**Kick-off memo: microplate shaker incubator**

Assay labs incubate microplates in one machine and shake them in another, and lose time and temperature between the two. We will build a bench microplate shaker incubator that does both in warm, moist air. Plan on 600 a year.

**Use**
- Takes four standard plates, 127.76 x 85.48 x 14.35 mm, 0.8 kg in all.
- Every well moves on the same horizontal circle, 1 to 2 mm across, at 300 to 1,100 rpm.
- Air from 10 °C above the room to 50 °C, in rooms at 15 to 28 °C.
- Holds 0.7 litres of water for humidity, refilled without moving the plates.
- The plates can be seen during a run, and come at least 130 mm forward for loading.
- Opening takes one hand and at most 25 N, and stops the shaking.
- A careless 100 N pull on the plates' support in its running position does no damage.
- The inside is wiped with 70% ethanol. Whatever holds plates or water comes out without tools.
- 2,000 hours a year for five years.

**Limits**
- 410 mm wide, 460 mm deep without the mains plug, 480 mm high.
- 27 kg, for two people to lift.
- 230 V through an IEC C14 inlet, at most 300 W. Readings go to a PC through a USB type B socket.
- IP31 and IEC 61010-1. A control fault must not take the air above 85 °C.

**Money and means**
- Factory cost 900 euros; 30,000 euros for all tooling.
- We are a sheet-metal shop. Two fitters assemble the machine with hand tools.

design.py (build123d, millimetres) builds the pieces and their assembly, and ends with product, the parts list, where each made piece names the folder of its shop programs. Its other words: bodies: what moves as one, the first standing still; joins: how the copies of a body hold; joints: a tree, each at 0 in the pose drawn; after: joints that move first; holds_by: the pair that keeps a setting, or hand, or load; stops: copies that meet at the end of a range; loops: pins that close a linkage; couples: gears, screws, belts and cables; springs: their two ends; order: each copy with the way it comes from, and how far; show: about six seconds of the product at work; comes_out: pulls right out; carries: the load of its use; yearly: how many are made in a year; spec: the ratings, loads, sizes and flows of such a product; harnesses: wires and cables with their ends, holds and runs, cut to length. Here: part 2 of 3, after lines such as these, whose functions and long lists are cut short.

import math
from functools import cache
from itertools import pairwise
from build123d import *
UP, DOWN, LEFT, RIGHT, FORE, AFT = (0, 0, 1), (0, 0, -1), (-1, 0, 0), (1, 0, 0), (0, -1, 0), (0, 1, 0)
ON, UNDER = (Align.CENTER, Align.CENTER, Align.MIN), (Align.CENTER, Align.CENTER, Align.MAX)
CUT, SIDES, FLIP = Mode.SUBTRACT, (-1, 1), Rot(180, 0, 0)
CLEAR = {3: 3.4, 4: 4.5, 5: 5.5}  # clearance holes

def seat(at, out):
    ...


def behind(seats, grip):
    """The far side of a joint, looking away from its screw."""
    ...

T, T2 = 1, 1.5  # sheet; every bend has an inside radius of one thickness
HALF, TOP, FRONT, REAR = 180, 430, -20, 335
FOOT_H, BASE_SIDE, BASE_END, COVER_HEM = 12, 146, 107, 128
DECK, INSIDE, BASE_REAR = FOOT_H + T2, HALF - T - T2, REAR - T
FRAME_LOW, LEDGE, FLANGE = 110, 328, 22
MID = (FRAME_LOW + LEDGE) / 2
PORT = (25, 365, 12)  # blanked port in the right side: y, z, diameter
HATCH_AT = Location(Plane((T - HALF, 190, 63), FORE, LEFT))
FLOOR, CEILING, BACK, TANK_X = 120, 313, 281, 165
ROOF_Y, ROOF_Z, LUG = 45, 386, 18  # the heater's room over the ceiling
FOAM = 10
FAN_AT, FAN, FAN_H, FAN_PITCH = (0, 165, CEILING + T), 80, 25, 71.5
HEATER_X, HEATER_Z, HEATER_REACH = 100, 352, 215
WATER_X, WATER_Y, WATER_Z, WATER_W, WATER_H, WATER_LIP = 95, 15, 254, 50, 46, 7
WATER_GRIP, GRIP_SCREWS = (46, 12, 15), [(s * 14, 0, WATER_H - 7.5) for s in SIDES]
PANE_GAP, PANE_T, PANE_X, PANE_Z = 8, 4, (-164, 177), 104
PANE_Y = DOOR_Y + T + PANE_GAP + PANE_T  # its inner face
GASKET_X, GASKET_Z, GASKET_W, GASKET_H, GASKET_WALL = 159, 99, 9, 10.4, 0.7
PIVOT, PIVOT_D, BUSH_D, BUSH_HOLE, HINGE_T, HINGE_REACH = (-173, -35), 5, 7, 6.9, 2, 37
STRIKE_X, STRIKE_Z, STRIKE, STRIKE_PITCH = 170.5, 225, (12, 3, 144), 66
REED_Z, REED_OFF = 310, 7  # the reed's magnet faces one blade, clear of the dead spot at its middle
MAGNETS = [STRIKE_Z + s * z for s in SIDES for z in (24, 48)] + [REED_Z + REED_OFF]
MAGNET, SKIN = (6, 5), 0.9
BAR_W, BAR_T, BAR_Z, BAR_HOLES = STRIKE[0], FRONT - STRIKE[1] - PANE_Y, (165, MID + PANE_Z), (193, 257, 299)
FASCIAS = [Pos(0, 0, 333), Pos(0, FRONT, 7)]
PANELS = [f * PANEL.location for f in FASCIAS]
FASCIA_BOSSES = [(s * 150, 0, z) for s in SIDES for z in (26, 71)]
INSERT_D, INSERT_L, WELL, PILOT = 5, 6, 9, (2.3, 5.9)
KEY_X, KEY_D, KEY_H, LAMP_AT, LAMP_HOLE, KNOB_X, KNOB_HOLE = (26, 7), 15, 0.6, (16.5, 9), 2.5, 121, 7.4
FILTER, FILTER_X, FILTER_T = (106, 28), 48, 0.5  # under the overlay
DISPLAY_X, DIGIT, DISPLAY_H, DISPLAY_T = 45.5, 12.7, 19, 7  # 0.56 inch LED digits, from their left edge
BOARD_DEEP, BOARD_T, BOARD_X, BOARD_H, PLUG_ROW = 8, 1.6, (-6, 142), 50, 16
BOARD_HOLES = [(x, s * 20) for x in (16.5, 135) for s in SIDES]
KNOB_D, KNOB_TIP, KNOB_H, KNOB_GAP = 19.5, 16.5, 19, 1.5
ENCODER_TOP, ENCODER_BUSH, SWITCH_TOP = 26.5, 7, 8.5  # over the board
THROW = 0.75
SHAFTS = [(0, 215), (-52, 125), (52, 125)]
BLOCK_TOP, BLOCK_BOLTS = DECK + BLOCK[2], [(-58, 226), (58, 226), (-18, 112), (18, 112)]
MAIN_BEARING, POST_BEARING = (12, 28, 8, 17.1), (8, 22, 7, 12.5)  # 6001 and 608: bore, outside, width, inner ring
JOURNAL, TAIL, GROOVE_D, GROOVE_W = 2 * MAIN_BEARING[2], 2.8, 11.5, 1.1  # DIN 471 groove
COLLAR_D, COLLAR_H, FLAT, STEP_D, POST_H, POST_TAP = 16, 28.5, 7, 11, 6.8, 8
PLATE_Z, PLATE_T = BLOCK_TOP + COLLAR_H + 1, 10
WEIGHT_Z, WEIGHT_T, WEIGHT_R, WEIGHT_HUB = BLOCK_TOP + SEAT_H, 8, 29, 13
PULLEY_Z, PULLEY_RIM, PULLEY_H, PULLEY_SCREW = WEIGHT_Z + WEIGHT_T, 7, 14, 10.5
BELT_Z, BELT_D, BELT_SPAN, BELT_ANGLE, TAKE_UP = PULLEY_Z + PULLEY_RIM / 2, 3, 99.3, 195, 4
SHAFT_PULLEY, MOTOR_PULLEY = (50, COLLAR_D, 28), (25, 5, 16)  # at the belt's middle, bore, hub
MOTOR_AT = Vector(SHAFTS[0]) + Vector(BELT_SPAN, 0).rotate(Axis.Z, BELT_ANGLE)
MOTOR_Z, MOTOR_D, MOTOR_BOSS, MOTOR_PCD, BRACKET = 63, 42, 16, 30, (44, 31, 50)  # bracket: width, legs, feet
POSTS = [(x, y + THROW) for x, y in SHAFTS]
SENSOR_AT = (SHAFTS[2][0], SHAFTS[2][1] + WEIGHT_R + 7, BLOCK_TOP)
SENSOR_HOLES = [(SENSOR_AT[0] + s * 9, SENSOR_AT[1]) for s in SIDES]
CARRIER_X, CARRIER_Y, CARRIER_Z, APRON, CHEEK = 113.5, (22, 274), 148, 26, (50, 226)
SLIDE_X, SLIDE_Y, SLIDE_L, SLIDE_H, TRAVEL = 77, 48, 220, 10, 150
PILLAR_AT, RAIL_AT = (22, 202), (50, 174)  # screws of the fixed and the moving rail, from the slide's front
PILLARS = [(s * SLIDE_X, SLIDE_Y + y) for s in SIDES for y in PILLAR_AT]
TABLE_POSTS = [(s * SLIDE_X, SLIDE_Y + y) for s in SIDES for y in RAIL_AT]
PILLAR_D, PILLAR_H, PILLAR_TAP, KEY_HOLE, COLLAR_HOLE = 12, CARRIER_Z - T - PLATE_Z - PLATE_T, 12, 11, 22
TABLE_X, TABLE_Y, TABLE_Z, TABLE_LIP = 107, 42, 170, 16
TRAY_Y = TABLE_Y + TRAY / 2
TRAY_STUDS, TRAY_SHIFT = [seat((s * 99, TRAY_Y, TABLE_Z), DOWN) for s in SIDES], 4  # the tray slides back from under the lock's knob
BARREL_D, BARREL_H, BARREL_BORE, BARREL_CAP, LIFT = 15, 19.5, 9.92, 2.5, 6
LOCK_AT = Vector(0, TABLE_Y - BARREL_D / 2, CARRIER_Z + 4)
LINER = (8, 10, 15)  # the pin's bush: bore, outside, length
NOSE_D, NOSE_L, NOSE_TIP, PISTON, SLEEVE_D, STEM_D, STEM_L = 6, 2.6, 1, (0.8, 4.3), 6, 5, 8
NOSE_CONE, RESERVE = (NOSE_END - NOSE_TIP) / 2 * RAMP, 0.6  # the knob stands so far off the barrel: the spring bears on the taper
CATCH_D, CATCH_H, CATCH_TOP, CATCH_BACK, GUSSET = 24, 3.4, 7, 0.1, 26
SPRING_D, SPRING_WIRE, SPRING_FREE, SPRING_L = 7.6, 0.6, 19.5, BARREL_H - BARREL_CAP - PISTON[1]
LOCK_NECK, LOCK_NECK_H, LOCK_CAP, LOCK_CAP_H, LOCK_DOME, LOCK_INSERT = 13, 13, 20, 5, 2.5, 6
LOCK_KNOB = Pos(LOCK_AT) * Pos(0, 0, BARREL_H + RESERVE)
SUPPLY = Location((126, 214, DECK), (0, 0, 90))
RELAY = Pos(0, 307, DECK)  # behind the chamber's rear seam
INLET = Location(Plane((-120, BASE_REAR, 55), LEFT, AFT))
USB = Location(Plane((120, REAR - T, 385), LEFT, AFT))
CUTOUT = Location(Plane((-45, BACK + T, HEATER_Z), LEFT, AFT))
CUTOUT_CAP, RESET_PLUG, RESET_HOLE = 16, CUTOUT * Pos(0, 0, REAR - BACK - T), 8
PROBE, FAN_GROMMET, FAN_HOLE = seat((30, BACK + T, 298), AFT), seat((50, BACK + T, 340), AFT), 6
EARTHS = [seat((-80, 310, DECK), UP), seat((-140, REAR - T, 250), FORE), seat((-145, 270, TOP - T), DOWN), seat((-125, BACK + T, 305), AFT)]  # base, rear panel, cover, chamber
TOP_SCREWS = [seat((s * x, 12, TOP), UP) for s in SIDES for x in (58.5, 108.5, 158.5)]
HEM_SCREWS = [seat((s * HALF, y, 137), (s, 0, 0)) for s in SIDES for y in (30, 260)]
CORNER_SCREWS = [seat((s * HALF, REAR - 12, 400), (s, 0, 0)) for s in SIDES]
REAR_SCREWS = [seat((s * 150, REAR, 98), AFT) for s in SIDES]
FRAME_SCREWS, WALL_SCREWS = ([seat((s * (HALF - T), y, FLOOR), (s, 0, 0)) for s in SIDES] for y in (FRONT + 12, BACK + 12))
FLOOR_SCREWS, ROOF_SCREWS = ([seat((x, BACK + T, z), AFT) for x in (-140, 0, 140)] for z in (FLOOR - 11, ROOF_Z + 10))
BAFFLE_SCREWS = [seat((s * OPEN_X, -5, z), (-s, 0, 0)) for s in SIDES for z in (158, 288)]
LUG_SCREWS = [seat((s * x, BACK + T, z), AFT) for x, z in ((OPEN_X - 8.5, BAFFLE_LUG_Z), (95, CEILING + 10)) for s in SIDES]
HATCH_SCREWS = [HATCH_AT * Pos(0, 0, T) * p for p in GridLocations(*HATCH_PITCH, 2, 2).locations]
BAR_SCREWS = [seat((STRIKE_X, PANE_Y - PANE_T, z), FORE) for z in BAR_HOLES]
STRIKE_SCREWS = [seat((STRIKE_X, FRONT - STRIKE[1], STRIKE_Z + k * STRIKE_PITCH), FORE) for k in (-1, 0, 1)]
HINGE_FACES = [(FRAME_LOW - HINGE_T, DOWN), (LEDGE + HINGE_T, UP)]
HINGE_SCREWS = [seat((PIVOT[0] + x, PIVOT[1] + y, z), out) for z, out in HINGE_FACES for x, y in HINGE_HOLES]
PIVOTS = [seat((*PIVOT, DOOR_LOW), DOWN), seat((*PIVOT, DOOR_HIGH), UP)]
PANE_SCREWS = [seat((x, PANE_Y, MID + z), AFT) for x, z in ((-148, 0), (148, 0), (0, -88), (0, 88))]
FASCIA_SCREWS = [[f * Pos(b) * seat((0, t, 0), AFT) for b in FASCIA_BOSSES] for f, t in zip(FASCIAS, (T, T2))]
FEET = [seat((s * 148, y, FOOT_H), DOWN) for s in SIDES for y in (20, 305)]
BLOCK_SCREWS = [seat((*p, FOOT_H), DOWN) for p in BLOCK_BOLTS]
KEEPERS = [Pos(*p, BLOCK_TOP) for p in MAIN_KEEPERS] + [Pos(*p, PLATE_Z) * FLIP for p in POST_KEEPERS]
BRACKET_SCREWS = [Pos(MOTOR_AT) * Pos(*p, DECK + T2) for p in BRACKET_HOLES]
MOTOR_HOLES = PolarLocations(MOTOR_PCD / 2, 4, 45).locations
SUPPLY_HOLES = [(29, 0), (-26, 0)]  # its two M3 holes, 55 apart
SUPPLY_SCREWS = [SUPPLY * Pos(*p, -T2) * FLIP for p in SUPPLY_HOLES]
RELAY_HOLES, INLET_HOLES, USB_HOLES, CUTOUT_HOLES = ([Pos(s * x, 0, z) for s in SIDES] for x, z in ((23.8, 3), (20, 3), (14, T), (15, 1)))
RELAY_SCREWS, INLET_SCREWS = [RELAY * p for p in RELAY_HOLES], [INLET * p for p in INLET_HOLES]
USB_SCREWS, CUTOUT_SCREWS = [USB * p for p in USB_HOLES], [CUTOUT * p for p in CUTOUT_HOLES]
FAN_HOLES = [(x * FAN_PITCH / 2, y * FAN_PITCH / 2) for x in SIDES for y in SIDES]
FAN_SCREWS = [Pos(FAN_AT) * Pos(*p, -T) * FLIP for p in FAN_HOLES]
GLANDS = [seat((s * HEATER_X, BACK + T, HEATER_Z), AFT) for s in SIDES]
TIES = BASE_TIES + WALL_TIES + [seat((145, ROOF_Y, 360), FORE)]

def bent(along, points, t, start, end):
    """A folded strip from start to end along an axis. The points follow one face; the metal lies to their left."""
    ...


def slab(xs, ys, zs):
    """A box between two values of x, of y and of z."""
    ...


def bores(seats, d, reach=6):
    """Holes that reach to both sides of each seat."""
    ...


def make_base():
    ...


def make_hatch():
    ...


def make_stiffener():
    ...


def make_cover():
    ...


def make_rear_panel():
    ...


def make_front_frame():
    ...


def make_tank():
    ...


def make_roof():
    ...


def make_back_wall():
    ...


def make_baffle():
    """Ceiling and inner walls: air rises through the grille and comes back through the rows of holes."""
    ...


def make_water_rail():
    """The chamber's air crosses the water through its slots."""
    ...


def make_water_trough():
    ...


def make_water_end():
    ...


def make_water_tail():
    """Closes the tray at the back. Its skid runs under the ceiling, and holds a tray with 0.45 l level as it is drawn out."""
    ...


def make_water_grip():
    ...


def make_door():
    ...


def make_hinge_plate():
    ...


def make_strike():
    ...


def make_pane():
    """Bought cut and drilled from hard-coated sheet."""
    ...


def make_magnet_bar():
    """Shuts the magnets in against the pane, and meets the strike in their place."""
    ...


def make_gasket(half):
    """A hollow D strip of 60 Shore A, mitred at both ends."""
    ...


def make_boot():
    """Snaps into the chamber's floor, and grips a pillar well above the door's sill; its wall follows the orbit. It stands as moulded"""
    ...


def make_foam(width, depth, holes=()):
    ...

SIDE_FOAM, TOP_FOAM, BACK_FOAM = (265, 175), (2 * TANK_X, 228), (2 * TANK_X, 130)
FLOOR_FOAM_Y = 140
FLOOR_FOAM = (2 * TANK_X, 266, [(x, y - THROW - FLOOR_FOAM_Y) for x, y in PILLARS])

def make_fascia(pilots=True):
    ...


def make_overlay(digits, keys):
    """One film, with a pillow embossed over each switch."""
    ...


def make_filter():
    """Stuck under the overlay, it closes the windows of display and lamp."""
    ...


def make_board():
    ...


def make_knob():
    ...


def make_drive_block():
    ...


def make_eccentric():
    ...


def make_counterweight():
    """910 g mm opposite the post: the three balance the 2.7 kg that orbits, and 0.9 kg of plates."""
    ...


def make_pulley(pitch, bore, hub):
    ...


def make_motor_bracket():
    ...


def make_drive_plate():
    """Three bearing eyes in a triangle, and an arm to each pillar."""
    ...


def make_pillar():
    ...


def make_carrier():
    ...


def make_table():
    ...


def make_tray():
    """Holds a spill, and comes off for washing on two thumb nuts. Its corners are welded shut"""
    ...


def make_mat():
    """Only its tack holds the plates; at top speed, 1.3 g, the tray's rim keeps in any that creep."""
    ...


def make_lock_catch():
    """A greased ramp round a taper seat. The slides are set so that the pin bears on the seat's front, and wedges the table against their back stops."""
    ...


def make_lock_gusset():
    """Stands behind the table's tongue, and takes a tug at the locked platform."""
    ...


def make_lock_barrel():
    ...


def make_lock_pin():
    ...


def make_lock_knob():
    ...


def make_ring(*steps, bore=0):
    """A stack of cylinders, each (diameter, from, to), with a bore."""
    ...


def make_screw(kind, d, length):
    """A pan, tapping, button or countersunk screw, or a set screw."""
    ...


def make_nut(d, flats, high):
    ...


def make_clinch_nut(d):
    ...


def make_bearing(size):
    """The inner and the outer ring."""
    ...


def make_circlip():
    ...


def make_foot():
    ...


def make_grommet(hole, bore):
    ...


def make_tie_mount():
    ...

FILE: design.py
def make_slide_fixed():
    with BuildPart() as rail:
        add(bent("y", [(-13.5, 9), (-13.5, 0), (13.5, 0), (13.5, 9)], T, 0, SLIDE_L))
        add([slab((s * 9.95, s * 12.5), (5, 65), (3.5, 7.5)) for s in SIDES])  # the rows of balls
        add(slab((-4.5, 4.5), (SLIDE_L - 1, SLIDE_L), (0, 9)))  # the stop at the back
        add(bores([Pos(0, y) for y in PILLAR_AT], CLEAR[5]) + bores([Pos(0, y) for y in RAIL_AT], 9), mode=CUT)
    return rail.part


def make_slide_moving():
    with BuildPart() as rail:
        add(bent("y", [(9.9, 3), (9.9, SLIDE_H), (-9.9, SLIDE_H), (-9.9, 3)], T, 0, SLIDE_L - 1))
        add(bores([Pos(0, y, SLIDE_H) for y in RAIL_AT], CLEAR[4]) + bores([Pos(0, y, SLIDE_H) for y in PILLAR_AT], KEY_HOLE), mode=CUT)
    return rail.part


def make_belt():
    a, b = SHAFT_PULLEY[0] / 2, MOTOR_PULLEY[0] / 2
    turn = math.degrees(math.acos((a - b) / BELT_SPAN))
    p, q = Vector(a, 0).rotate(Axis.Z, turn), Vector(BELT_SPAN, 0) + Vector(b, 0).rotate(Axis.Z, turn)
    with BuildPart() as belt:
        with BuildLine() as half:
            RadiusArc((-a, 0), p, a)
            Line(p, q)
            RadiusArc(q, (BELT_SPAN + b, 0), b)
        with BuildSketch(Plane.XZ):
            with Locations((-a, 0)):
                Circle(BELT_D / 2)
        sweep(path=half.wire())
        mirror(about=Plane.XZ)
    return belt.part


def make_motor():
    with BuildPart() as motor:
        add(make_ring((MOTOR_D, 0, 40), (MOTOR_BOSS, -T2, 0)))
        add(bores([Pos(0, 0, 10)], 5.1, 20) + bores(MOTOR_HOLES, 3, 5.5), mode=CUT)
    return motor.part


def make_motor_shaft():
    with BuildPart() as shaft:
        add(make_ring((4.99, -18, 29.9)))
        add(slab((-3, 3), (2, 3), (-18, -3)), mode=CUT)
    return shaft.part


def make_speed_sensor():
    with BuildPart() as sensor:
        Box(26, 10, 3, align=ON)
        Box(11, 10, 10, align=ON)
        add(bores([Pos(x - SENSOR_AT[0], 0) for x, _ in SENSOR_HOLES], CLEAR[3]), mode=CUT)
    return sensor.part


def make_fan_frame():
    with BuildPart() as frame:
        with BuildSketch():
            RectangleRounded(FAN, FAN, 4)
            Circle(38.2, mode=CUT)
            with Locations(FAN_HOLES):
                Circle(2.15, mode=CUT)
        extrude(amount=FAN_H)
        with Locations((0, 0, FAN_H)):
            Box(FAN - 1, 4, 3, align=UNDER)
            Box(4, FAN - 1, 3, align=UNDER)
            Cylinder(17.5, 3, align=UNDER)
            Cylinder(4, 18, align=UNDER)
    return frame.part


def make_fan_rotor():
    with BuildPart() as rotor:
        add(make_ring((35, 2, 21.5)))
        with Locations([p * Location((0, 0, 11.5), (40, 0, 0)) for p in PolarLocations(26, 7).locations]):
            Box(21, 22, 1)
        with Locations((0, 0, 6.9)):
            Cylinder(4.05, 15, align=ON, mode=CUT)
    return rotor.part


def make_heater():
    with BuildPart() as heater:
        with BuildLine() as path:
            FilletPolyline((-HEATER_X, 0), (-HEATER_X, 3 - HEATER_REACH), (HEATER_X, 3 - HEATER_REACH), (HEATER_X, 0), radius=25)
        with BuildSketch(Plane.XZ):
            with Locations((-HEATER_X, 0)):
                Circle(3.25)
        sweep(path=path.wire())
        for s in SIDES:
            gland = seat((s * HEATER_X, 0, 0), AFT)
            add([gland * FLIP * make_nut(6, 14, 4), gland * make_ring((10, 0, 9), (7, 9, 13))])
            add(slab((s * HEATER_X - 3.15, s * HEATER_X + 3.15), (12, 21), (-0.4, 0.4)))  # 6.3 mm tab
    return heater.part


def make_cutout():
    """Its cap stands through the back wall, in the fan's air."""
    with BuildPart() as cutout:
        with BuildSketch():
            SlotOverall(38, 9)
        extrude(amount=1)
        add(make_ring((CUTOUT_CAP, -4, 0), (19, 0, 1), (15, 0, 11), (3, 0, 15)))
        add([slab((-3.15, 3.15), (s * 5.1, s * 5.9), (10, 20)) for s in SIDES])  # 6.3 mm tabs
        add(bores(CUTOUT_HOLES, CLEAR[3]), mode=CUT)
    return cutout.part


def make_probe():
    with BuildPart() as probe:
        add([make_nut(3, 12, 4), make_ring((4, -45, 0), (8, -8, 0), (6, 0, 10))])
    return probe.part


def make_supply():
    with BuildPart() as supply:
        Box(99, 82, 30, align=ON)
        add(slab((32.5, 50), (-41, 41), (8, 30)), mode=CUT)
        add(slab((36, 49.5), (-24, 24), (8, 20)))  # terminal block
        add(bores([Pos(p) for p in SUPPLY_HOLES], 3, 3.5), mode=CUT)
    return supply.part


def make_relay():
    with BuildPart() as relay:
        Box(60, 45, 23, align=ON)
        add([slab((s * 18.5, s * 31), (-5.5, 5.5), (3, 23)) for s in SIDES] + bores(RELAY_HOLES, CLEAR[4]), mode=CUT)
    return relay.part


def make_inlet():
    with BuildPart() as inlet:
        with BuildSketch():
            RectangleRounded(31, 36, 2)
            SlotOverall(50, 10)
        extrude(amount=3)
        Box(27.1, 31.6, 24, align=UNDER)
        add([slab((-12.3, 12.3), (-3.3, 13.3), (-13.5, 3)), slab((-12, 12), (-14.2, -6.2), (2.5, 3))], mode=CUT)  # IEC C14 mouth, fuse drawer
        add([slab((x - 0.4, x + 0.4), (y - 2.4, y + 2.4), (-32, -23)) for x, y in ((-7, 3), (7, 3), (0, 7))])  # 4.8 mm tabs
        with Locations(INLET_HOLES):
            CounterSinkHole(CLEAR[3] / 2, 3.4, counter_sink_angle=90)
    return inlet.part


def make_cord_plug():
    with BuildPart() as plug:
        add([slab((-12.32, 12.32), (-3.3, 13.3), (-13.5, 3)), slab((-14, 14), (-5, 15), (3, 35))])
        with Locations((0, 5, 35)):
            Cone(7, 4.5, 18, align=ON)
    return plug.part


def make_usb_socket():
    with BuildPart() as socket:
        add([slab((-18, 18), (-6, 6), (-6, 0)), slab((-8, 8), (-7.5, 7.5), (-20, 0))])
        add([slab((-4.2, 4.2), (-3.9, 3.9), (-9, 0))] + bores(USB_HOLES, 3, 8), mode=CUT)  # USB type B mouth
    return socket.part


@cache
def segments(digits):
    with BuildSketch() as bars:
        with GridLocations(DIGIT, 0, digits, 1):
            for x, y, angle in [(0, k * 6.4, 0) for k in (-1, 0, 1)] + [(s * 3.3, k * 3.2, 90) for s in SIDES for k in SIDES]:
                with Locations((x + y * 0.14, y)):
                    SlotOverall(5.2, 1.3, rotation=angle and angle - 8)
            with Locations((4.8, -6.6)):
                Circle(0.7)
    return bars.sketch


def make_display(digits):
    """The block of LEDs with its bars, and the dark face round them."""
    size, high = (digits * DIGIT, DISPLAY_H), DISPLAY_T - 0.5
    with BuildPart() as block:
        Box(*size, high, align=ON)
        extrude(Pos(0, 0, high) * segments(digits), amount=0.5)
    with BuildPart() as face:
        with BuildSketch(Plane.XY.offset(high)):
            Rectangle(*size)
            add(segments(digits), mode=CUT)
        extrude(amount=0.5)
    return block.part, face.part


def make_encoder_body():
    with BuildPart() as body:
        Box(12, 13.2, 6.5, align=ON)
        Cylinder(ENCODER_BUSH / 2, 13.5, align=ON)
        with Locations((0, 0, 3.5)):
            Cylinder(2.55, 10, align=ON, mode=CUT)
    return body.part


def make_encoder_shaft():
    with BuildPart() as shaft:
        add(make_ring((5, 4, 14), (6, 14, ENCODER_TOP)))
        add(slab((-3, 3), (1.5, 3), (ENCODER_TOP - 10, ENCODER_TOP)), mode=CUT)
    return shaft.part


def make_switch_body():
    with BuildPart() as body:
        Box(6, 6, 3.3, align=ON)
        with Locations((0, 0, 2)):
            Cylinder(1.8, 2, align=ON, mode=CUT)
    return body.part


def make_reed_switch():
    with BuildPart() as reed:
        Box(7, 6, 23, align=(Align.CENTER, Align.MIN, Align.CENTER))
    return reed.part


BOARDS = [p * Pos(0, 0, -BOARD_DEEP) for p in PANELS]  # their top faces
KEYS = [BOARDS[b] * Pos(KEY_X[k], 0) for b, k in ((0, 0), (1, 0), (1, 1))]
ENCODERS = [b * Pos(KNOB_X, 0) for b in BOARDS]
DISPLAYS = [b * Pos(DISPLAY_X + n * DIGIT / 2, 0) for b, n in zip(BOARDS, (3, 4))]
WATER_MID = (WATER_Y + BACK) / 2
GRIP_SEATS = [Pos(s * WATER_X, WATER_Y + T, WATER_Z) * seat(p, AFT) for s in SIDES for p in GRIP_SCREWS]
WATER_RAILS = [Location((w * WATER_X + s * (WATER_W / 2 + WATER_LIP + 1.3), WATER_MID, CEILING), (0, 0, 90 - 90 * s)) for w in SIDES for s in SIDES]
GASKETS = [Location(Plane((0, PANE_Y, MID), RIGHT, AFT)) * Rot(0, 0, a) * Pos(0, r) for a, r in ((0, GASKET_Z), (180, GASKET_Z), (90, GASKET_X), (270, GASKET_X))]

if __name__ == "__main__":
    pan4, button4, button5, pan3 = make_screw("pan", 4, 8), make_screw("button", 4, 6), make_screw("button", 5, 10), make_screw("pan", 3, 6)
    sunk3, tapping, set4 = make_screw("countersunk", 3, 10), make_screw("tapping", 2.9, 8), make_screw("set", 4, 6)
    clinch3, clinch4, clinch5, nut4 = make_clinch_nut(3), make_clinch_nut(4), make_clinch_nut(5), make_nut(4, 7, 3.2)
    (main_inner, main_outer), (post_inner, post_outer) = make_bearing(MAIN_BEARING), make_bearing(POST_BEARING)
    (leds3, face3), (leds4, face4) = make_display(3), make_display(4)
    fascia, board, washer4, stud = make_fascia(), make_board(), make_ring((9, 0, 0.8), bore=4.3), make_ring((5.5, 0, 0.8), (4, 0, 10))
    main_seats = [Pos(*p, BLOCK_TOP - k * MAIN_BEARING[2]) for p in SHAFTS for k in (2, 1)]
    slides = [Pos(s * SLIDE_X, SLIDE_Y, CARRIER_Z) for s in SIDES]
    post_top, long_tapping = PLATE_Z + POST_BEARING[2], make_screw("tapping", 2.9, 9.5)
    assembly = Compound(children=[
        Location() * make_base(),  # Base-1
        *[Pos(0, y, FOOT_H) * make_stiffener() for _, y in BLOCK_BOLTS[::2]],  # Floor stiffener
        Location() * make_cover(),  # Cover-1
        Location() * make_rear_panel(),  # Rear panel-1
        seat((HALF, *PORT[:2]), RIGHT) * make_grommet(PORT[2], 0),  # Port plug-1
        RESET_PLUG * make_grommet(RESET_HOLE, 0),  # Reset plug-1
        HATCH_AT * make_hatch(),  # Hatch-1
        *[p * pan4 for p in HATCH_SCREWS],  # Hatch screw
        *[p * make_foot() for p in FEET],  # Foot
        *[p * Pos(0, 0, 3.4) * make_screw("pan", 5, 10) for p in FEET],  # Foot screw
        *[p * clinch5 for p in behind(FEET, T2)],  # Foot nut
        *[p * pan4 for p in TOP_SCREWS + HEM_SCREWS + CORNER_SCREWS],  # Cover screw
        *[p * pan4 for p in REAR_SCREWS],  # Rear screw
        *[p * clinch4 for p in behind(HEM_SCREWS + REAR_SCREWS, T + T2) + behind(BRACKET_SCREWS, 2 * T2) + behind(RELAY_SCREWS, 3 + T2) + behind(HATCH_SCREWS, T + T2)],  # Base nut
        *[p * clinch4 for p in behind(CORNER_SCREWS, 2 * T)],  # Rear nut
        Location() * make_front_frame(),  # Front frame-1
        Location() * make_tank(),  # Tank-1
        Location() * make_roof(),  # Roof-1
        Location() * make_back_wall(),  # Back wall-1
        Location() * make_baffle(),  # Baffle-1
        *[p * clinch4 for p in behind(TOP_SCREWS, 2 * T) + behind(FRAME_SCREWS, T + T2) + behind(HINGE_SCREWS, T + HINGE_T)],  # Frame nut
        *[p * clinch4 for p in behind(FLOOR_SCREWS, 2 * T)],  # Tank nut
        *[p * clinch4 for p in behind(ROOF_SCREWS, 2 * T)],  # Roof nut
        *[p * clinch4 for p in behind(WALL_SCREWS, T + T2)],  # Wall nut
        *[p * clinch4 for p in behind(BAFFLE_SCREWS + LUG_SCREWS, 2 * T)],  # Baffle nut
        *[p * pan4 for p in FRAME_SCREWS + WALL_SCREWS],  # Chamber screw
        *[p * pan4 for p in FLOOR_SCREWS + ROOF_SCREWS + LUG_SCREWS],  # Wall screw
        *[p * Pos(0, 0, 0.8) * pan4 for p in BAFFLE_SCREWS],  # Baffle screw
        *[p * washer4 for p in BAFFLE_SCREWS],  # Baffle washer
        *[Pos(x, y - THROW, FLOOR) * make_boot() for x, y in PILLARS],  # Floor boot
        *[Location(Plane((s * (TANK_X + T), 145, 237), AFT, (s, 0, 0))) * make_foam(*SIDE_FOAM) for s in SIDES],  # Side insulation
        Pos(0, 161, ROOF_Z) * make_foam(*TOP_FOAM),  # Top insulation-1
        Location(Plane((0, BACK + T, 215), RIGHT, AFT)) * make_foam(*BACK_FOAM),  # Back insulation-1
        Pos(0, FLOOR_FOAM_Y, FLOOR - T - FOAM) * make_foam(*FLOOR_FOAM),  # Floor insulation-1
        *[p * make_water_rail() for p in WATER_RAILS],  # Water rail
        *[Pos(s * WATER_X, WATER_MID, WATER_Z) * make_water_trough() for s in SIDES],  # Water tray
        *[Pos(s * WATER_X, WATER_Y + T, WATER_Z) * make_water_end() for s in SIDES],  # Water tray end
        *[Pos(s * WATER_X, BACK, WATER_Z) * make_water_tail() for s in SIDES],  # Water tray tail
        *[Pos(s * WATER_X, WATER_Y, WATER_Z + GRIP_SCREWS[0][2]) * make_water_grip() for s in SIDES],  # Water tray grip
        *[p * make_ring((7, 0, 0.5), bore=3.2) for p in GRIP_SEATS],  # Grip seal
        *[p * Pos(0, 0, 0.5) * long_tapping for p in GRIP_SEATS],  # Grip screw
        Location() * make_door(),  # Door-1
        Location() * make_pane(),  # Pane-1
        *[p * make_ring((7, 0, PANE_GAP), bore=4) for p in behind(PANE_SCREWS, PANE_T)],  # Pane boss
        *[p * make_ring((10, 0, 3), bore=4.3) for p in PANE_SCREWS],  # Pane washer
        *[p * Pos(0, 0, 3) * make_screw("pan", 4, 12) for p in PANE_SCREWS],  # Pane screw
        *[p * make_gasket(GASKET_X) for p in GASKETS[:2]],  # Long gasket
        *[p * make_gasket(GASKET_Z) for p in GASKETS[2:]],  # Short gasket
        Location(Plane((STRIKE_X, PANE_Y, 0), RIGHT, FORE)) * make_magnet_bar(),  # Magnet bar-1
        *[p * long_tapping for p in BAR_SCREWS],  # Bar screw
        *[seat((STRIKE_X, PANE_Y + BAR_T - SKIN, z), FORE) * make_ring((MAGNET[0], 0, MAGNET[1])) for z in MAGNETS],  # Door magnet
        *[p * make_ring((BUSH_D, -3, 0), (11, 0, 1), bore=PIVOT_D + 0.1) for p in PIVOTS],  # Pivot bush
        *[Pos(*PIVOT, z) * make_hinge_plate() for z in (FRAME_LOW - HINGE_T, LEDGE)],  # Hinge plate
        *[seat((*PIVOT, z), out) * make_ring((PIVOT_D, -8, 0)) for z, out in HINGE_FACES],  # Pivot pin
        *[p * button4 for p in HINGE_SCREWS],  # Hinge screw
        Location(Plane((STRIKE_X, FRONT, STRIKE_Z), RIGHT, FORE)) * make_strike(),  # Strike-1
        *[p * make_screw("countersunk", 3, 8) for p in STRIKE_SCREWS],  # Strike screw
        *[p * clinch3 for p in behind(STRIKE_SCREWS, STRIKE[1] + T)],  # Strike nut
        Pos(STRIKE_X + 1.5, FRONT + T, REED_Z) * make_reed_switch(),  # Reed switch-1
        *[p * fascia for p in FASCIAS],  # Fascia
        *[f * seat(b, AFT) * make_ring((INSERT_D, -INSERT_L, 0), bore=4) for f in FASCIAS for b in FASCIA_BOSSES],  # Fascia insert
        *[p * make_screw("button", 4, 8) for p in FASCIA_SCREWS[0] + FASCIA_SCREWS[1]],  # Fascia screw
        *[p * Pos(0, 0, -FILTER_T) * make_filter() for p in PANELS],  # Display filter
        PANELS[0] * make_overlay(3, 1),  # Upper overlay-1
        PANELS[1] * make_overlay(4, 2),  # Lower overlay-1
        BOARDS[0] * Pos(0, 0, -BOARD_T) * board,  # Temperature board-1
        BOARDS[1] * Pos(0, 0, -BOARD_T) * board,  # Shaker board-1
        *[b * Pos(*p, -BOARD_T) * FLIP * tapping for b in BOARDS for p in BOARD_HOLES],  # Board screw
        DISPLAYS[0] * leds3,  # Temperature display LEDs-1
        DISPLAYS[0] * face3,  # Temperature display face-1
        DISPLAYS[1] * leds4,  # Speed display LEDs-1
        DISPLAYS[1] * face4,  # Speed display face-1
        *[p * make_encoder_body() for p in ENCODERS],  # Encoder body
        *[p * make_encoder_shaft() for p in ENCODERS],  # Encoder shaft
        *[p * Pos(0, 0, BOARD_DEEP + KNOB_GAP) * make_knob() for p in ENCODERS],  # Knob
        *[p * make_switch_body() for p in KEYS],  # Switch body
        *[p * make_ring((3.5, 2.25, SWITCH_TOP)) for p in KEYS],  # Switch button
        Pos(0, 0, BLOCK_TOP) * make_drive_block(),  # Drive block-1
        *[p * button5 for p in BLOCK_SCREWS],  # Block screw
        *[p * main_inner for p in main_seats],  # Main bearing inner
        *[p * main_outer for p in main_seats],  # Main bearing outer
        *[p * make_ring((9, 0, 0.8), bore=3.2) for p in KEEPERS],  # Keeper washer
        *[p * Pos(0, 0, 0.8) * make_screw("button", 3, 6) for p in KEEPERS],  # Keeper screw
        *[Pos(*p, BLOCK_TOP) * make_eccentric() for p in SHAFTS],  # Eccentric
        *[Pos(*p, BLOCK_TOP - JOURNAL - 1) * make_circlip() for p in SHAFTS],  # Circlip
        *[Pos(*p, WEIGHT_Z) * make_counterweight() for p in SHAFTS],  # Counterweight
        *[seat((x, y + FLAT + 6, WEIGHT_Z + WEIGHT_T / 2), AFT) * set4 for x, y in SHAFTS],  # Set screw
        seat((SHAFTS[0][0], SHAFTS[0][1] + FLAT + 6, PULLEY_Z + PULLEY_SCREW), AFT) * set4,  # Set screw-4
        Pos(*SHAFTS[0], PULLEY_Z) * make_pulley(*SHAFT_PULLEY),  # Shaft pulley-1
        Pos(MOTOR_AT) * Pos(0, 0, PULLEY_Z) * make_pulley(*MOTOR_PULLEY),  # Motor pulley-1
        Pos(MOTOR_AT) * seat((0, 7, PULLEY_Z + PULLEY_SCREW), AFT) * make_screw("set", 3, 5),  # Motor set screw-1
        Location((*SHAFTS[0], BELT_Z), (0, 0, BELT_ANGLE)) * make_belt(),  # Belt-1
        Pos(MOTOR_AT) * Pos(0, 0, DECK) * make_motor_bracket(),  # Motor bracket-1
        Pos(MOTOR_AT) * Pos(0, 0, MOTOR_Z) * make_motor(),  # Motor-1
        Pos(MOTOR_AT) * Pos(0, 0, MOTOR_Z) * make_motor_shaft(),  # Motor shaft-1
        *[Pos(MOTOR_AT) * Pos(0, 0, MOTOR_Z - T2) * p * FLIP * pan3 for p in MOTOR_HOLES],  # Motor screw
        *[p * make_screw("button", 4, 8) for p in BRACKET_SCREWS],  # Bracket screw
        Pos(SENSOR_AT) * make_speed_sensor(),  # Speed sensor-1
        *[Pos(*p, BLOCK_TOP + 3) * make_screw("pan", 3, 8) for p in SENSOR_HOLES],  # Sensor screw
        Pos(0, 0, PLATE_Z) * make_drive_plate(),  # Drive plate-1
        *[Pos(*p, PLATE_Z) * post_inner for p in POSTS],  # Post bearing inner
        *[Pos(*p, PLATE_Z) * post_outer for p in POSTS],  # Post bearing outer
        *[Pos(*p, post_top) * make_ring((12, 0, 1), bore=4.3) for p in POSTS],  # Post washer
        *[Pos(*p, post_top + 1) * make_screw("button", 4, 8) for p in POSTS],  # Post screw
        *[Pos(*p, PLATE_Z + PLATE_T) * make_pillar() for p in PILLARS],  # Pillar
        *[Pos(*p, PLATE_Z) * FLIP * make_screw("button", 5, 20) for p in PILLARS],  # Pillar screw
        Location() * make_carrier(),  # Carrier-1
        *[p * make_slide_fixed() for p in slides],  # Slide fixed rail
        *[p * make_slide_moving() for p in slides],  # Slide moving rail
        *[Pos(*p, CARRIER_Z + T) * button5 for p in PILLARS],  # Carrier screw
        Location() * make_table(),  # Table-1
        *[Pos(*p, CARRIER_Z + SLIDE_H) * make_ring((7.1, 0, TABLE_Z - CARRIER_Z - SLIDE_H), bore=4) for p in TABLE_POSTS],  # Table standoff
        *[Pos(*p, CARRIER_Z + SLIDE_H - T) * FLIP * button4 for p in TABLE_POSTS],  # Table screw
        Pos(0, TRAY_Y, TABLE_Z) * make_tray(),  # Tray-1
        *[p * make_ring((5.5, 0, 0.8), (4, 0, 6)) for p in TRAY_STUDS],  # Tray stud
        *[p * make_ring((16, T2, T2 + 4), bore=4) for p in TRAY_STUDS],  # Tray nut
        Pos(0, TRAY_Y, TABLE_Z + T) * make_mat(),  # Mat-1
        Pos(LOCK_AT.X, LOCK_AT.Y + CATCH_BACK, CARRIER_Z) * make_lock_catch(),  # Lock catch-1
        Location(Plane((-T2 / 2, TABLE_Y + T2, TABLE_Z - T2), AFT, RIGHT)) * make_lock_gusset(),  # Lock gusset-1
        Pos(LOCK_AT) * make_lock_barrel(),  # Lock barrel-1
        Pos(LOCK_AT) * make_ring((LINER[1], 0, LINER[2]), bore=LINER[0]),  # Lock bush-1
        Pos(LOCK_AT) * make_lock_pin(),  # Lock pin-1
        Pos(LOCK_AT) * Pos(0, 0, PISTON[1]) * make_ring((SPRING_D, 0, SPRING_L), bore=SPRING_D - 2 * SPRING_WIRE),  # Lock spring-1
        LOCK_KNOB * make_lock_knob(),  # Lock knob-1
        LOCK_KNOB * FLIP * make_ring((LOCK_INSERT, -STEM_L, 0), bore=STEM_D),  # Lock insert-1
        Pos(FAN_AT) * make_fan_frame(),  # Fan frame-1
        Pos(FAN_AT) * make_fan_rotor(),  # Fan rotor-1
        *[p * make_screw("pan", 4, 30) for p in FAN_SCREWS],  # Fan screw
        *[p * nut4 for p in behind(FAN_SCREWS, T + FAN_H)],  # Fan nut
        FAN_GROMMET * make_grommet(FAN_HOLE, 2.5),  # Fan grommet-1
        Pos(0, BACK, HEATER_Z) * make_heater(),  # Heater-1
        *[p * make_nut(10, 16, 5) for p in GLANDS],  # Heater nut
        CUTOUT * make_cutout(),  # Thermal cut-out-1

        *[p * pan3 for p in CUTOUT_SCREWS],  # Cut-out screw
        *[p * clinch3 for p in behind(CUTOUT_SCREWS, 1 + T)],  # Cut-out nut
        PROBE * make_probe(),  # Probe-1
        behind([PROBE], T)[0] * make_nut(8, 13, 4),  # Probe nut-1
        SUPPLY * make_supply(),  # Power supply-1
        *[p * make_screw("pan", 3, 4) for p in SUPPLY_SCREWS],  # Supply screw
        RELAY * make_relay(),  # Relay-1
        *[p * pan4 for p in RELAY_SCREWS],  # Relay screw
        INLET * make_inlet(),  # Inlet-1
        *[p * sunk3 for p in INLET_SCREWS],  # Inlet screw
        *[p * clinch3 for p in behind(INLET_SCREWS, 3 + T2)],  # Inlet nut
        INLET * make_cord_plug(),  # Cord plug-1
        USB * make_usb_socket(),  # USB socket-1
        *[p * pan3 for p in USB_SCREWS],  # USB screw
        *[p * stud for p in EARTHS[:3]],  # Earth stud
        EARTHS[3] * stud,  # Chamber stud-1
        *[p * make_ring((8, 0.8, 1.3), bore=4.3) for p in EARTHS],  # Earth washer
        *[p * Pos(0, 0, 2.1) * nut4 for p in EARTHS],  # Earth nut
        *[p * make_tie_mount() for p in TIES],  # Tie mount
    ])


# ---- The product ----

def n(name, *numbers):
    """The names of copies: n("Foot", 4) is the first four, n("Foot", 2, 3) the second to the third."""
    first, last = (1, *numbers)[-2:]
    return [f"{name}-{k}" for k in range(first, last + 1)]


def made(folder, material, finish):
    return {"folder": folder, "material": material, "finish": finish}


def unit(name, material, finish, grams, threads=()):
    return {"bought": name, "material": material, "finish": finish, "grams": grams} | ({"threads": list(threads)} if threads else {})


def thread(male, d, pitch, a, b):
    return {"male": male, "d": d, "pitch": pitch, "from": list(a), "to": list(b)}


def put(copies, way=UP, travel=40):
    return {"put": [copies] if isinstance(copies, str) else copies, "from": list(way), "travel": travel}


def led(copies, *path):
    return {"put": [copies] if isinstance(copies, str) else copies, "path": [list(p) for p in path]}


def group(name, *steps):
    return {"group": name, "steps": list(steps)}


def xyz(place, *at):
    return [round(v, 2) for v in (place * Pos(*at)).position]


def axis(place, way=UP):
    return [round(v, 4) for v in (place * Pos(way)).position - place.position]


def each(name, seats, sign=1, first=1, travel=20):
    """Fits the copies along the axes of their seats, those that come the same way in one step."""
    ways = {}
    for k, s in enumerate(seats, first):
        ways.setdefault(tuple(axis(s, (0, 0, sign))), []).append(f"{name}-{k}")
    return [put(copies, way, travel) for way, copies in ways.items()]


def joined(copies, to, how):
    return [[c, t, how] for c, t in zip(copies, [to] * len(copies) if isinstance(to, str) else to)]


STEEL, STAINLESS, BLUE, BRIGHT = "steel DC01", "stainless steel 304", "#7b93bb paint", "stainless steel"
STANDARD = {
    "ISO7045 M4x8": ["Cover screw", "Rear screw", "Chamber screw", "Wall screw", "Baffle screw", "Relay screw", "Hatch screw"],
    "ISO7045 M3x6": ["Motor screw", "Cut-out screw", "USB screw"], "ISO7045 M3x4": ["Supply screw"], "ISO7045 M3x8": ["Sensor screw"],
    "ISO7045 M4x12": ["Pane screw"], "ISO7045 M4x30": ["Fan screw"], "ISO7045 M5x10": ["Foot screw"],
    "ISO7380 M3x6": ["Keeper screw"], "ISO7380 M4x6": ["Hinge screw", "Table screw"], "ISO7380 M4x8": ["Fascia screw", "Post screw", "Bracket screw"],
    "ISO7380 M5x10": ["Block screw", "Carrier screw"], "ISO7380 M5x20": ["Pillar screw"],
    "ISO10642 M3x8": ["Strike screw"], "ISO10642 M3x10": ["Inlet screw"], "TAPPING 2.9x8": ["Board screw"], "TAPPING 2.9x9.5": ["Grip screw", "Bar screw"],
    "ISO4026 M4x6": ["Set screw"], "ISO4026 M3x5": ["Motor set screw"], "ISO7089 M4": ["Baffle washer"], "NYLON M3": ["Grip seal"],
    "ISO4032 M4": ["Fan nut", "Earth nut"], "ISO4035 M10x1": ["Heater nut"], "ISO4035 M8x1": ["Probe nut"],
    "CLINCH M3": ["Strike nut", "Cut-out nut", "Inlet nut"], "CLINCH M5": ["Foot nut"],
    "CLINCH M4": ["Base nut", "Rear nut", "Frame nut", "Tank nut", "Roof nut", "Wall nut", "Baffle nut"],
    "STANDOFF M4x12": ["Table standoff"], "INSERT M4x6": ["Fascia insert"], "INSERT M5x8": ["Lock insert"], "MAGNET 6x5": ["Door magnet"],
    "BEARING 6001": ["Main bearing inner", "Main bearing outer"], "BEARING 608": ["Post bearing inner", "Post bearing outer"],
}
MOTOR, FAN_UNIT = "brushless motor 42 mm 24 V 20 W 3000 rpm with built-in driver", "axial fan 80 x 80 x 25, 24 V 2.4 W, 64 m3/h, potted against damp, ball bearings, to 85 C"
SLIDE, ENCODER = "stainless partial-extension ball slide 27 x 220, opens 150, 12 kg", "incremental encoder EC11 with 5 N push switch, 20 detents of 12 N mm, 6 mm D shaft"
SWITCH, LEDS = "surface-mount tactile switch 6 x 6 x 8.5, 1.6 N", "red LED display, 0.56 inch, {} digits, common cathode"
STUD_THREAD = [thread(True, 4, 0.7, (0, 0, 0.8), (0, 0, 10))]
A2 = ("Cover screw", "Baffle screw", "Baffle washer", "Wall screw", "Strike screw", "Hinge screw", "Pane screw", "Grip screw", "Carrier screw", "Table screw", "Fan screw", "Fan nut", "Probe nut",
      "Bar screw", "Cut-out screw", "Heater nut")
HARD = ("Frame nut", "Tank nut", "Roof nut", "Wall nut", "Baffle nut", "Strike nut", "Cut-out nut", "Table standoff")  # harder than the 304 that they clinch
GRADES = {name: {"material": grade, "finish": BRIGHT} for grade, names in ((STAINLESS, A2), ("stainless steel 17-4PH", HARD)) for name in names}
SHAKEN = ("Block screw", "Keeper screw", "Set screw", "Motor set screw", "Motor screw", "Bracket screw", "Sensor screw", "Post screw", "Pillar screw", "Carrier screw", "Table screw", "Fan screw", "Hinge screw")
PIECES = {name: {"bought": size + " with locking patch" * (name in SHAKEN)} | GRADES.get(name, {}) for size, names in STANDARD.items() for name in names} | {
    "Base": made("base", STEEL, BLUE), "Cover": made("cover", STEEL, BLUE), "Rear panel": made("rear_panel", STEEL, BLUE), "Door": made("door", STEEL, BLUE),
    "Floor stiffener": made("floor_stiffener", STEEL, BLUE), "Hatch": made("hatch", STEEL, BLUE),
    **{name: made(name.lower().replace(" ", "_"), STAINLESS, BRIGHT) for name in (
        "Front frame", "Tank", "Roof", "Back wall", "Baffle", "Water rail", "Water tray", "Water tray end", "Water tray tail", "Hinge plate", "Carrier", "Table", "Tray", "Lock barrel", "Lock catch", "Lock gusset", "Lock spring")},
    **{name: made(name.lower().replace(" ", "_"), "foam", "dark grey foam") for name in ("Side insulation", "Top insulation", "Back insulation", "Floor insulation")},
    "Water tray grip": made("water_tray_grip", "acetal (POM)", "#3c3e44 plastic"), "Strike": made("strike", "stainless steel 430", BRIGHT), "Pane": made("pane", "polycarbonate", "clear"),
    "Long gasket": made("long_gasket", "rubber EPDM", "black rubber"), "Short gasket": made("short_gasket", "rubber EPDM", "black rubber"),
    "Fascia": made("fascia", "ABS V0", "#7b93bb plastic"), "Knob": made("knob", "ABS", "#ebe2c8 plastic"), "Display filter": made("display_filter", "PET", "clear red plastic"),
    "Upper overlay": made("upper_overlay", "PET", "#ebe6d8 plastic"), "Lower overlay": made("lower_overlay", "PET", "#ebe6d8 plastic"),
    "Temperature board": made("temperature_board", "FR4", "green"), "Shaker board": made("shaker_board", "FR4", "green"),
    "Drive block": made("drive_block", "mild steel S235", "zinc steel"), "Counterweight": made("counterweight", "mild steel S235", "zinc steel"),
    "Eccentric": made("eccentric", "steel C45", "blackened steel"), "Motor bracket": made("motor_bracket", STEEL, "zinc steel"),
    "Drive plate": made("drive_plate", "aluminium 6061-T6", "aluminium"), "Shaft pulley": made("shaft_pulley", "aluminium 6061-T6", "aluminium"),
    "Motor pulley": made("motor_pulley", "aluminium 6061-T6", "aluminium"), "Pillar": made("pillar", "stainless steel 303", BRIGHT),
    "Mat": made("mat", "silicone", "#c9c9cb rubber"), "Floor boot": made("floor_boot", "silicone", "black rubber"), "Magnet bar": made("magnet_bar", "acetal (POM)", "black plastic"),
    "Lock pin": made("lock_pin", "stainless steel 303", BRIGHT) | {"threads": [thread(True, STEM_D, 0.8, (0, 0, BARREL_H + RESERVE), (0, 0, BARREL_H + RESERVE + STEM_L))]},
    "Lock knob": made("lock_knob", "acetal (POM)", "black plastic"), "Lock bush": unit("plain acetal bush 8 x 10 x 15", "acetal (POM)", "white plastic", 0.6),
    "Tray stud": unit("weld stud M4 x 6", STAINLESS, BRIGHT, 0.7, [thread(True, 4, 0.7, (0, 0, 0.8), (0, 0, 6))]),
    "Tray nut": unit("flat knurled thumb nut M4, 16 x 4", STAINLESS, BRIGHT, 6, [thread(False, 4, 0.7, (0, 0, T2), (0, 0, T2 + 4))]),
    "Foot": unit("screw-on rubber instrument foot, 25 x 12, M5", "rubber", "black rubber", 6),
    "Port plug": unit("blind rubber grommet for a 12 mm hole", "rubber", "black rubber", 1),
    "Reset plug": unit("blind rubber grommet for an 8 mm hole", "rubber", "black rubber", 0.6),
    "Fan grommet": unit("silicone grommet for a 6 mm hole, bore 2.5", "silicone", "black rubber", 0.5),  # filled with silicone round the fan's leads
    "Tie mount": unit("self-adhesive cable tie mount 19 x 19", "PA6", "white plastic", 1),
    "Pane boss": unit("tapped weld boss M4, 7 x 8", "mild steel S235", BLUE, 2, [thread(False, 4, 0.7, (0, 0, 0), (0, 0, PANE_GAP))]),
    "Pane washer": unit("nylon spacer washer 4.3 x 10 x 3", "PA6", "black plastic", 0.2),
    "Pivot bush": unit("flanged polymer bush 5 x 7 x 4, flange 11 x 1", "PA6-GF30", "dark grey plastic", 0.2),
    "Pivot pin": unit("plain pin 5 x 8", STAINLESS, BRIGHT, 1.2),
    "Earth stud": unit("weld stud M4 x 10", "mild steel S235", "copper", 1, STUD_THREAD), "Chamber stud": unit("weld stud M4 x 10", STAINLESS, BRIGHT, 1, STUD_THREAD),
    "Keeper washer": unit("large plain washer ISO 7093, 3.2 x 9 x 0.8", "mild steel S235", "zinc steel", 0.35),
    "Post washer": unit("large plain washer ISO 7093, 4.3 x 12 x 1", "mild steel S235", "zinc steel", 0.8),
    "Earth washer": unit("toothed lock washer DIN 6798 A 4.3", "spring steel", "zinc steel", 0.2),
    "Circlip": unit("shaft circlip DIN 471 12 x 1", "spring steel", "blackened steel", 0.6) | {"flexible": True},
    "Belt": unit("welded round polyurethane belt, 3 x 300", "rubber PU", "green rubber", 2.5),
    "Slide fixed rail": unit(SLIDE, STAINLESS, "#55565a steel", 66), "Slide moving rail": unit(SLIDE, STAINLESS, "#55565a steel", 50),
    "Motor": unit(MOTOR, "steel", "black paint", 260, [thread(False, 3, 0.5, xyz(p), xyz(p, 0, 0, 5.5)) for p in MOTOR_HOLES]), "Motor shaft": unit(MOTOR, "steel", "steel", 7),
    "Speed sensor": unit("Hall gear-tooth sensor 5 V with leads", "PBT-GF30", "black plastic", 5), "Reed switch": unit("reed door switch with leads", "PA6", "black plastic", 3),
    "Fan frame": unit(FAN_UNIT, "PBT-GF30", "black plastic", 44), "Fan rotor": unit(FAN_UNIT, "PBT-GF30", "dark grey plastic", 30),
    "Heater": unit("tubular heating element 230 V 200 W, moving air, M10 glands", "stainless steel 321", BRIGHT, 150, [thread(True, 10, 1, (s * HEATER_X, 0, 0), (s * HEATER_X, 9, 0)) for s in SIDES]),
    "Thermal cut-out": unit("bimetal thermal cut-out 75 C, air-stream flange, hand reset, 250 V 10 A", "phenolic", "black plastic", 6),
    "Probe": unit("temperature probe Pt100, 4 x 45, M8x1, with leads", STAINLESS, BRIGHT, 15, [thread(True, 8, 1, (0, 0, -8), (0, 0, 0))]),
    "Power supply": unit("enclosed power supply 24 V 50 W, 2.2 A, 99 x 82 x 30", "aluminium", "aluminium", 230, [thread(False, 3, 0.5, (*p, 0), (*p, 3.5)) for p in SUPPLY_HOLES]),
    "Relay": unit("solid state relay 10 A, 24 to 380 V AC, control 3 to 32 V DC", "PBT-GF30", "black plastic", 100),
    "Inlet": unit("IEC appliance inlet C14 with fuse T2A, screwed, 4.8 mm tabs", "PA6", "black plastic", 30),
    "Cord plug": unit("mains cord 3 x 0.75 with moulded C13 connector", "PVC", "black plastic", 30),
    "USB socket": unit("panel USB type B socket with leads", "PVC", "black plastic", 10, [thread(False, 3, 0.5, xyz(p, 0, 0, -T), xyz(p, 0, 0, -T - 6)) for p in USB_HOLES]),
    "Temperature display LEDs": unit(LEDS.format(3), "epoxy", "#ff2038 plastic", 6), "Temperature display face": unit(LEDS.format(3), "epoxy", "#6a0c14 plastic", 0.5),
    "Speed display LEDs": unit(LEDS.format(4), "epoxy", "#ff2038 plastic", 8), "Speed display face": unit(LEDS.format(4), "epoxy", "#6a0c14 plastic", 0.6),
    "Encoder body": unit(ENCODER, "zinc steel", "zinc steel", 4.5), "Encoder shaft": unit(ENCODER, "aluminium", "aluminium", 1.5),
    "Switch body": unit(SWITCH, "PA6", "black plastic", 0.25), "Switch button": unit(SWITCH, "acetal (POM)", "grey plastic", 0.1),
}
OVERLAYS = ["Upper overlay-1", "Lower overlay-1"]
BOARD_OF_KEY, GASKET_STRIPS = ["Temperature board-1", "Shaker board-1", "Shaker board-1"], n("Long gasket", 2) + n("Short gasket", 2)


def shaft_body(k):
    return [f"{name}-{k}" for name in ("Eccentric", "Circlip", "Counterweight", "Set screw", "Post bearing inner", "Post washer", "Post screw")] + n("Main bearing inner", 2 * k - 1, 2 * k)


def water_tray(k):
    return group(f"water tray {k}", put(f"Water tray-{k}"), put(f"Water tray end-{k}", FORE), put(f"Water tray tail-{k}", AFT), put(f"Water tray grip-{k}", FORE),
                 *[led(n(name, 2 * k - 1, 2 * k), (0, 15, 0), (0, 0, 30)) for name in ("Grip seal", "Grip screw")])


def control_panel(k, name, display, overlay, keys):
    out, back = axis(PANELS[k - 1]), axis(PANELS[k - 1], DOWN)
    return [group(f"board {k}", put(f"{name} board-1"), put([f"{display} display LEDs-1", f"{display} display face-1"], out), put([f"Encoder body-{k}", f"Encoder shaft-{k}"], out),
                  *[put([f"Switch body-{j}", f"Switch button-{j}"], out) for j in keys]),
            group(f"panel {k}", put(f"Fascia-{k}"), put(n("Fascia insert", 4 * k - 3, 4 * k), AFT), put(f"Display filter-{k}", out), put(overlay, out), led(f"@board {k}", [30 * v for v in back], (0, 60, 0)),
                  put(n("Board screw", 4 * k - 3, 4 * k), back, 50), put(f"Knob-{k}", out))]


def earth_point(k):  # the nut comes off again for the lead's ring, just before the panel is fitted
    return [put(f"Earth {part}-{k}", axis(EARTHS[k - 1])) for part in ("stud", "washer", "nut")]


IN_AT_DOOR = (0, -340, 0)
ORDER = [
    put("Base-1"), *each("Base nut", HEM_SCREWS + REAR_SCREWS + BRACKET_SCREWS + RELAY_SCREWS + HATCH_SCREWS, -1), put(n("Foot nut", 4)), put(n("Inlet nut", 2), FORE), put(n("Floor stiffener", 2), DOWN), put("Earth stud-1"), put("Earth washer-1"),
    put(n("Foot", 4), DOWN), put(n("Foot screw", 4), DOWN),
    *control_panel(2, "Shaker", "Speed", "Lower overlay-1", (2, 3)), put("@panel 2", FORE), put(n("Fascia screw", 5, 8), AFT),
    group("drive plate", put("Drive plate-1"), *[put([f"Post bearing inner-{k}", f"Post bearing outer-{k}"], DOWN) for k in (1, 2, 3)],
          put(n("Keeper washer", 7, 12), DOWN), put(n("Keeper screw", 7, 12), DOWN), put(n("Pillar", 4)), put(n("Pillar screw", 4), DOWN)),
    group("drive", put("Drive block-1"), *[put([f"Main bearing inner-{k}", f"Main bearing outer-{k}"]) for k in range(1, 7)],
          put(n("Keeper washer", 6)), put(n("Keeper screw", 6)), put(n("Eccentric", 3)), put(n("Circlip", 3), DOWN),
          put(n("Counterweight", 3)), put(n("Set screw", 3), AFT, 12), put("Shaft pulley-1"), put("Set screw-4", AFT, 12), put("Speed sensor-1"), put(n("Sensor screw", 2))),
    put("@drive", UP, 140), put(n("Block screw", 4), DOWN),
    group("motor", put("Motor bracket-1"), put(["Motor-1", "Motor shaft-1"]), put(n("Motor screw", 4), DOWN, 60), put("Motor pulley-1", DOWN, 60), led("Motor set screw-1", (0, 10, 0), (-40, 0, 0))),
    put("@motor", UP, 140), put(n("Bracket screw", 2), UP, 140), {"put": ["Belt-1"], "in_place": "wound"},  # stretched 6% over the pulleys; a spare is welded in place through the hatch
    put(["Power supply-1", "Relay-1"], UP, 140), put(n("Supply screw", 2), DOWN), put(n("Relay screw", 2), UP, 140), put("Inlet-1", AFT), put(n("Inlet screw", 2), AFT),
    put(n("Tie mount", 10), UP, 140), put("Earth nut-1", UP, 140), put("@drive plate", UP, 100), put(n("Post washer", 3), UP, 100), put(n("Post screw", 3), UP, 100),
    group("frame", put("Front frame-1"), *each("Frame nut", TOP_SCREWS + FRAME_SCREWS + HINGE_SCREWS, -1, travel=5), put(n("Strike nut", 3), AFT)),
    group("roof", put("Roof-1"), put(n("Roof nut", 3), FORE)),
    group("baffle", put("Baffle-1"), *each("Baffle nut", BAFFLE_SCREWS, -1), put(n("Baffle nut", 5, 6), FORE, 320), led(n("Baffle nut", 7, 8), (0, -10, 0), (0, 0, 30)),
          put(n("Water rail", 4), DOWN), put(["Fan frame-1", "Fan rotor-1"]), put(n("Fan screw", 4), DOWN), put(n("Fan nut", 4))),
    group("back wall", put("Back wall-1"), *each("Wall nut", WALL_SCREWS, -1), put(n("Cut-out nut", 2), FORE), put("Chamber stud-1", AFT), put("Earth washer-4", AFT), put("Heater-1", FORE), put(n("Heater nut", 2), AFT),
          put(["Thermal cut-out-1", "Probe-1", "Fan grommet-1", "Back insulation-1", *n("Tie mount", 11, 17)], AFT, 60), put(n("Cut-out screw", 2), AFT), put("Probe nut-1", FORE, 50)),
    *[group(f"hinge {k}", put(f"Hinge plate-{k}"), put(f"Pivot pin-{k}", way)) for k, way in ((1, DOWN), (2, UP))],
    group("chamber", put("Tank-1"), put(n("Tank nut", 3), FORE), put("@roof", UP, 100), put("@frame", FORE, 80), put(n("Floor boot", 4), UP, 10), put("@baffle", AFT, 320),
          *each("Baffle washer", BAFFLE_SCREWS), *each("Baffle screw", BAFFLE_SCREWS), put("@back wall", AFT, 240), put(n("Wall screw", 10), AFT),
          put("Strike-1", FORE), put(n("Strike screw", 3), FORE), put("Reed switch-1", AFT, 10), put("@hinge 1", DOWN), put(n("Hinge screw", 2), DOWN), put("Tie mount-18", FORE, 10),
          put("Side insulation-1", LEFT), put("Side insulation-2", RIGHT), put("Top insulation-1"), put("Floor insulation-1", DOWN)),
    put("@chamber", UP, 60), *each("Chamber screw", FRAME_SCREWS + WALL_SCREWS), put("Earth nut-4", AFT, 20),
    group("carrier", put("Carrier-1"), put("Lock catch-1")), led("@carrier", (0, 0, 28), IN_AT_DOOR),
    group("lock knob", put("Lock knob-1"), put("Lock insert-1", DOWN)),
    group("platform", put("Table-1"), put(n("Table standoff", 4)), put("Lock gusset-1", DOWN), put("Lock barrel-1", FORE), put("Lock bush-1", DOWN), put("Lock spring-1", DOWN), put("Lock pin-1", DOWN), put("@lock knob"),
          *[put([f"Slide fixed rail-{k}", f"Slide moving rail-{k}"], DOWN) for k in (1, 2)], put(n("Table screw", 4), DOWN)),
    led("@platform", (0, 0, 10), IN_AT_DOOR), led(n("Carrier screw", 4), (0, 0, 50), IN_AT_DOOR),
    group("tray", put("Tray-1"), put(n("Tray stud", 2), DOWN)), led("@tray", (0, 0, 0.9), (0, TRAY_SHIFT, 0), (0, 0, 30), IN_AT_DOOR),
    led(n("Tray nut", 2), (0, 0, -15.5), IN_AT_DOOR), led("Mat-1", (0, 0, 25), IN_AT_DOOR),  # a hand fits the nuts with the table drawn out
    water_tray(1), water_tray(2), put("@water tray 1", FORE, 320), put("@water tray 2", FORE, 320),
    group("pane", put("Magnet bar-1"), put(n("Door magnet", 5), FORE), put("Pane-1", FORE), put(n("Bar screw", 3), FORE)),
    group("door", put("Door-1"), put(n("Pane boss", 4), AFT), *each("Pivot bush", PIVOTS), put("@pane", AFT), put(n("Pane washer", 4), AFT), put(n("Pane screw", 4), AFT),
          put(GASKET_STRIPS[:2], AFT), put(GASKET_STRIPS[2:], AFT)),
    led("@door", (0, 0, 10), (0, -60, 0)), led("@hinge 2", (0, 0, 10), (0, -60, 0)), led(n("Hinge screw", 3, 4), (0, 0, 12), (0, -60, 0)),
    *control_panel(1, "Temperature", "Temperature", "Upper overlay-1", (1,)), put("@panel 1", FORE, 70), put(n("Fascia screw", 4), AFT, 15),
    group("rear panel", put("Rear panel-1"), *each("Rear nut", CORNER_SCREWS, -1), *earth_point(2), put("USB socket-1", FORE), put(n("USB screw", 2), AFT)),
    put("@rear panel", AFT), put(n("Rear screw", 2), AFT),
    group("cover", put("Cover-1"), *earth_point(3)), led("@cover", (0, 25, 0), (0, 0, 320)), *each("Cover screw", TOP_SCREWS + HEM_SCREWS + CORNER_SCREWS), put("Port plug-1", RIGHT),
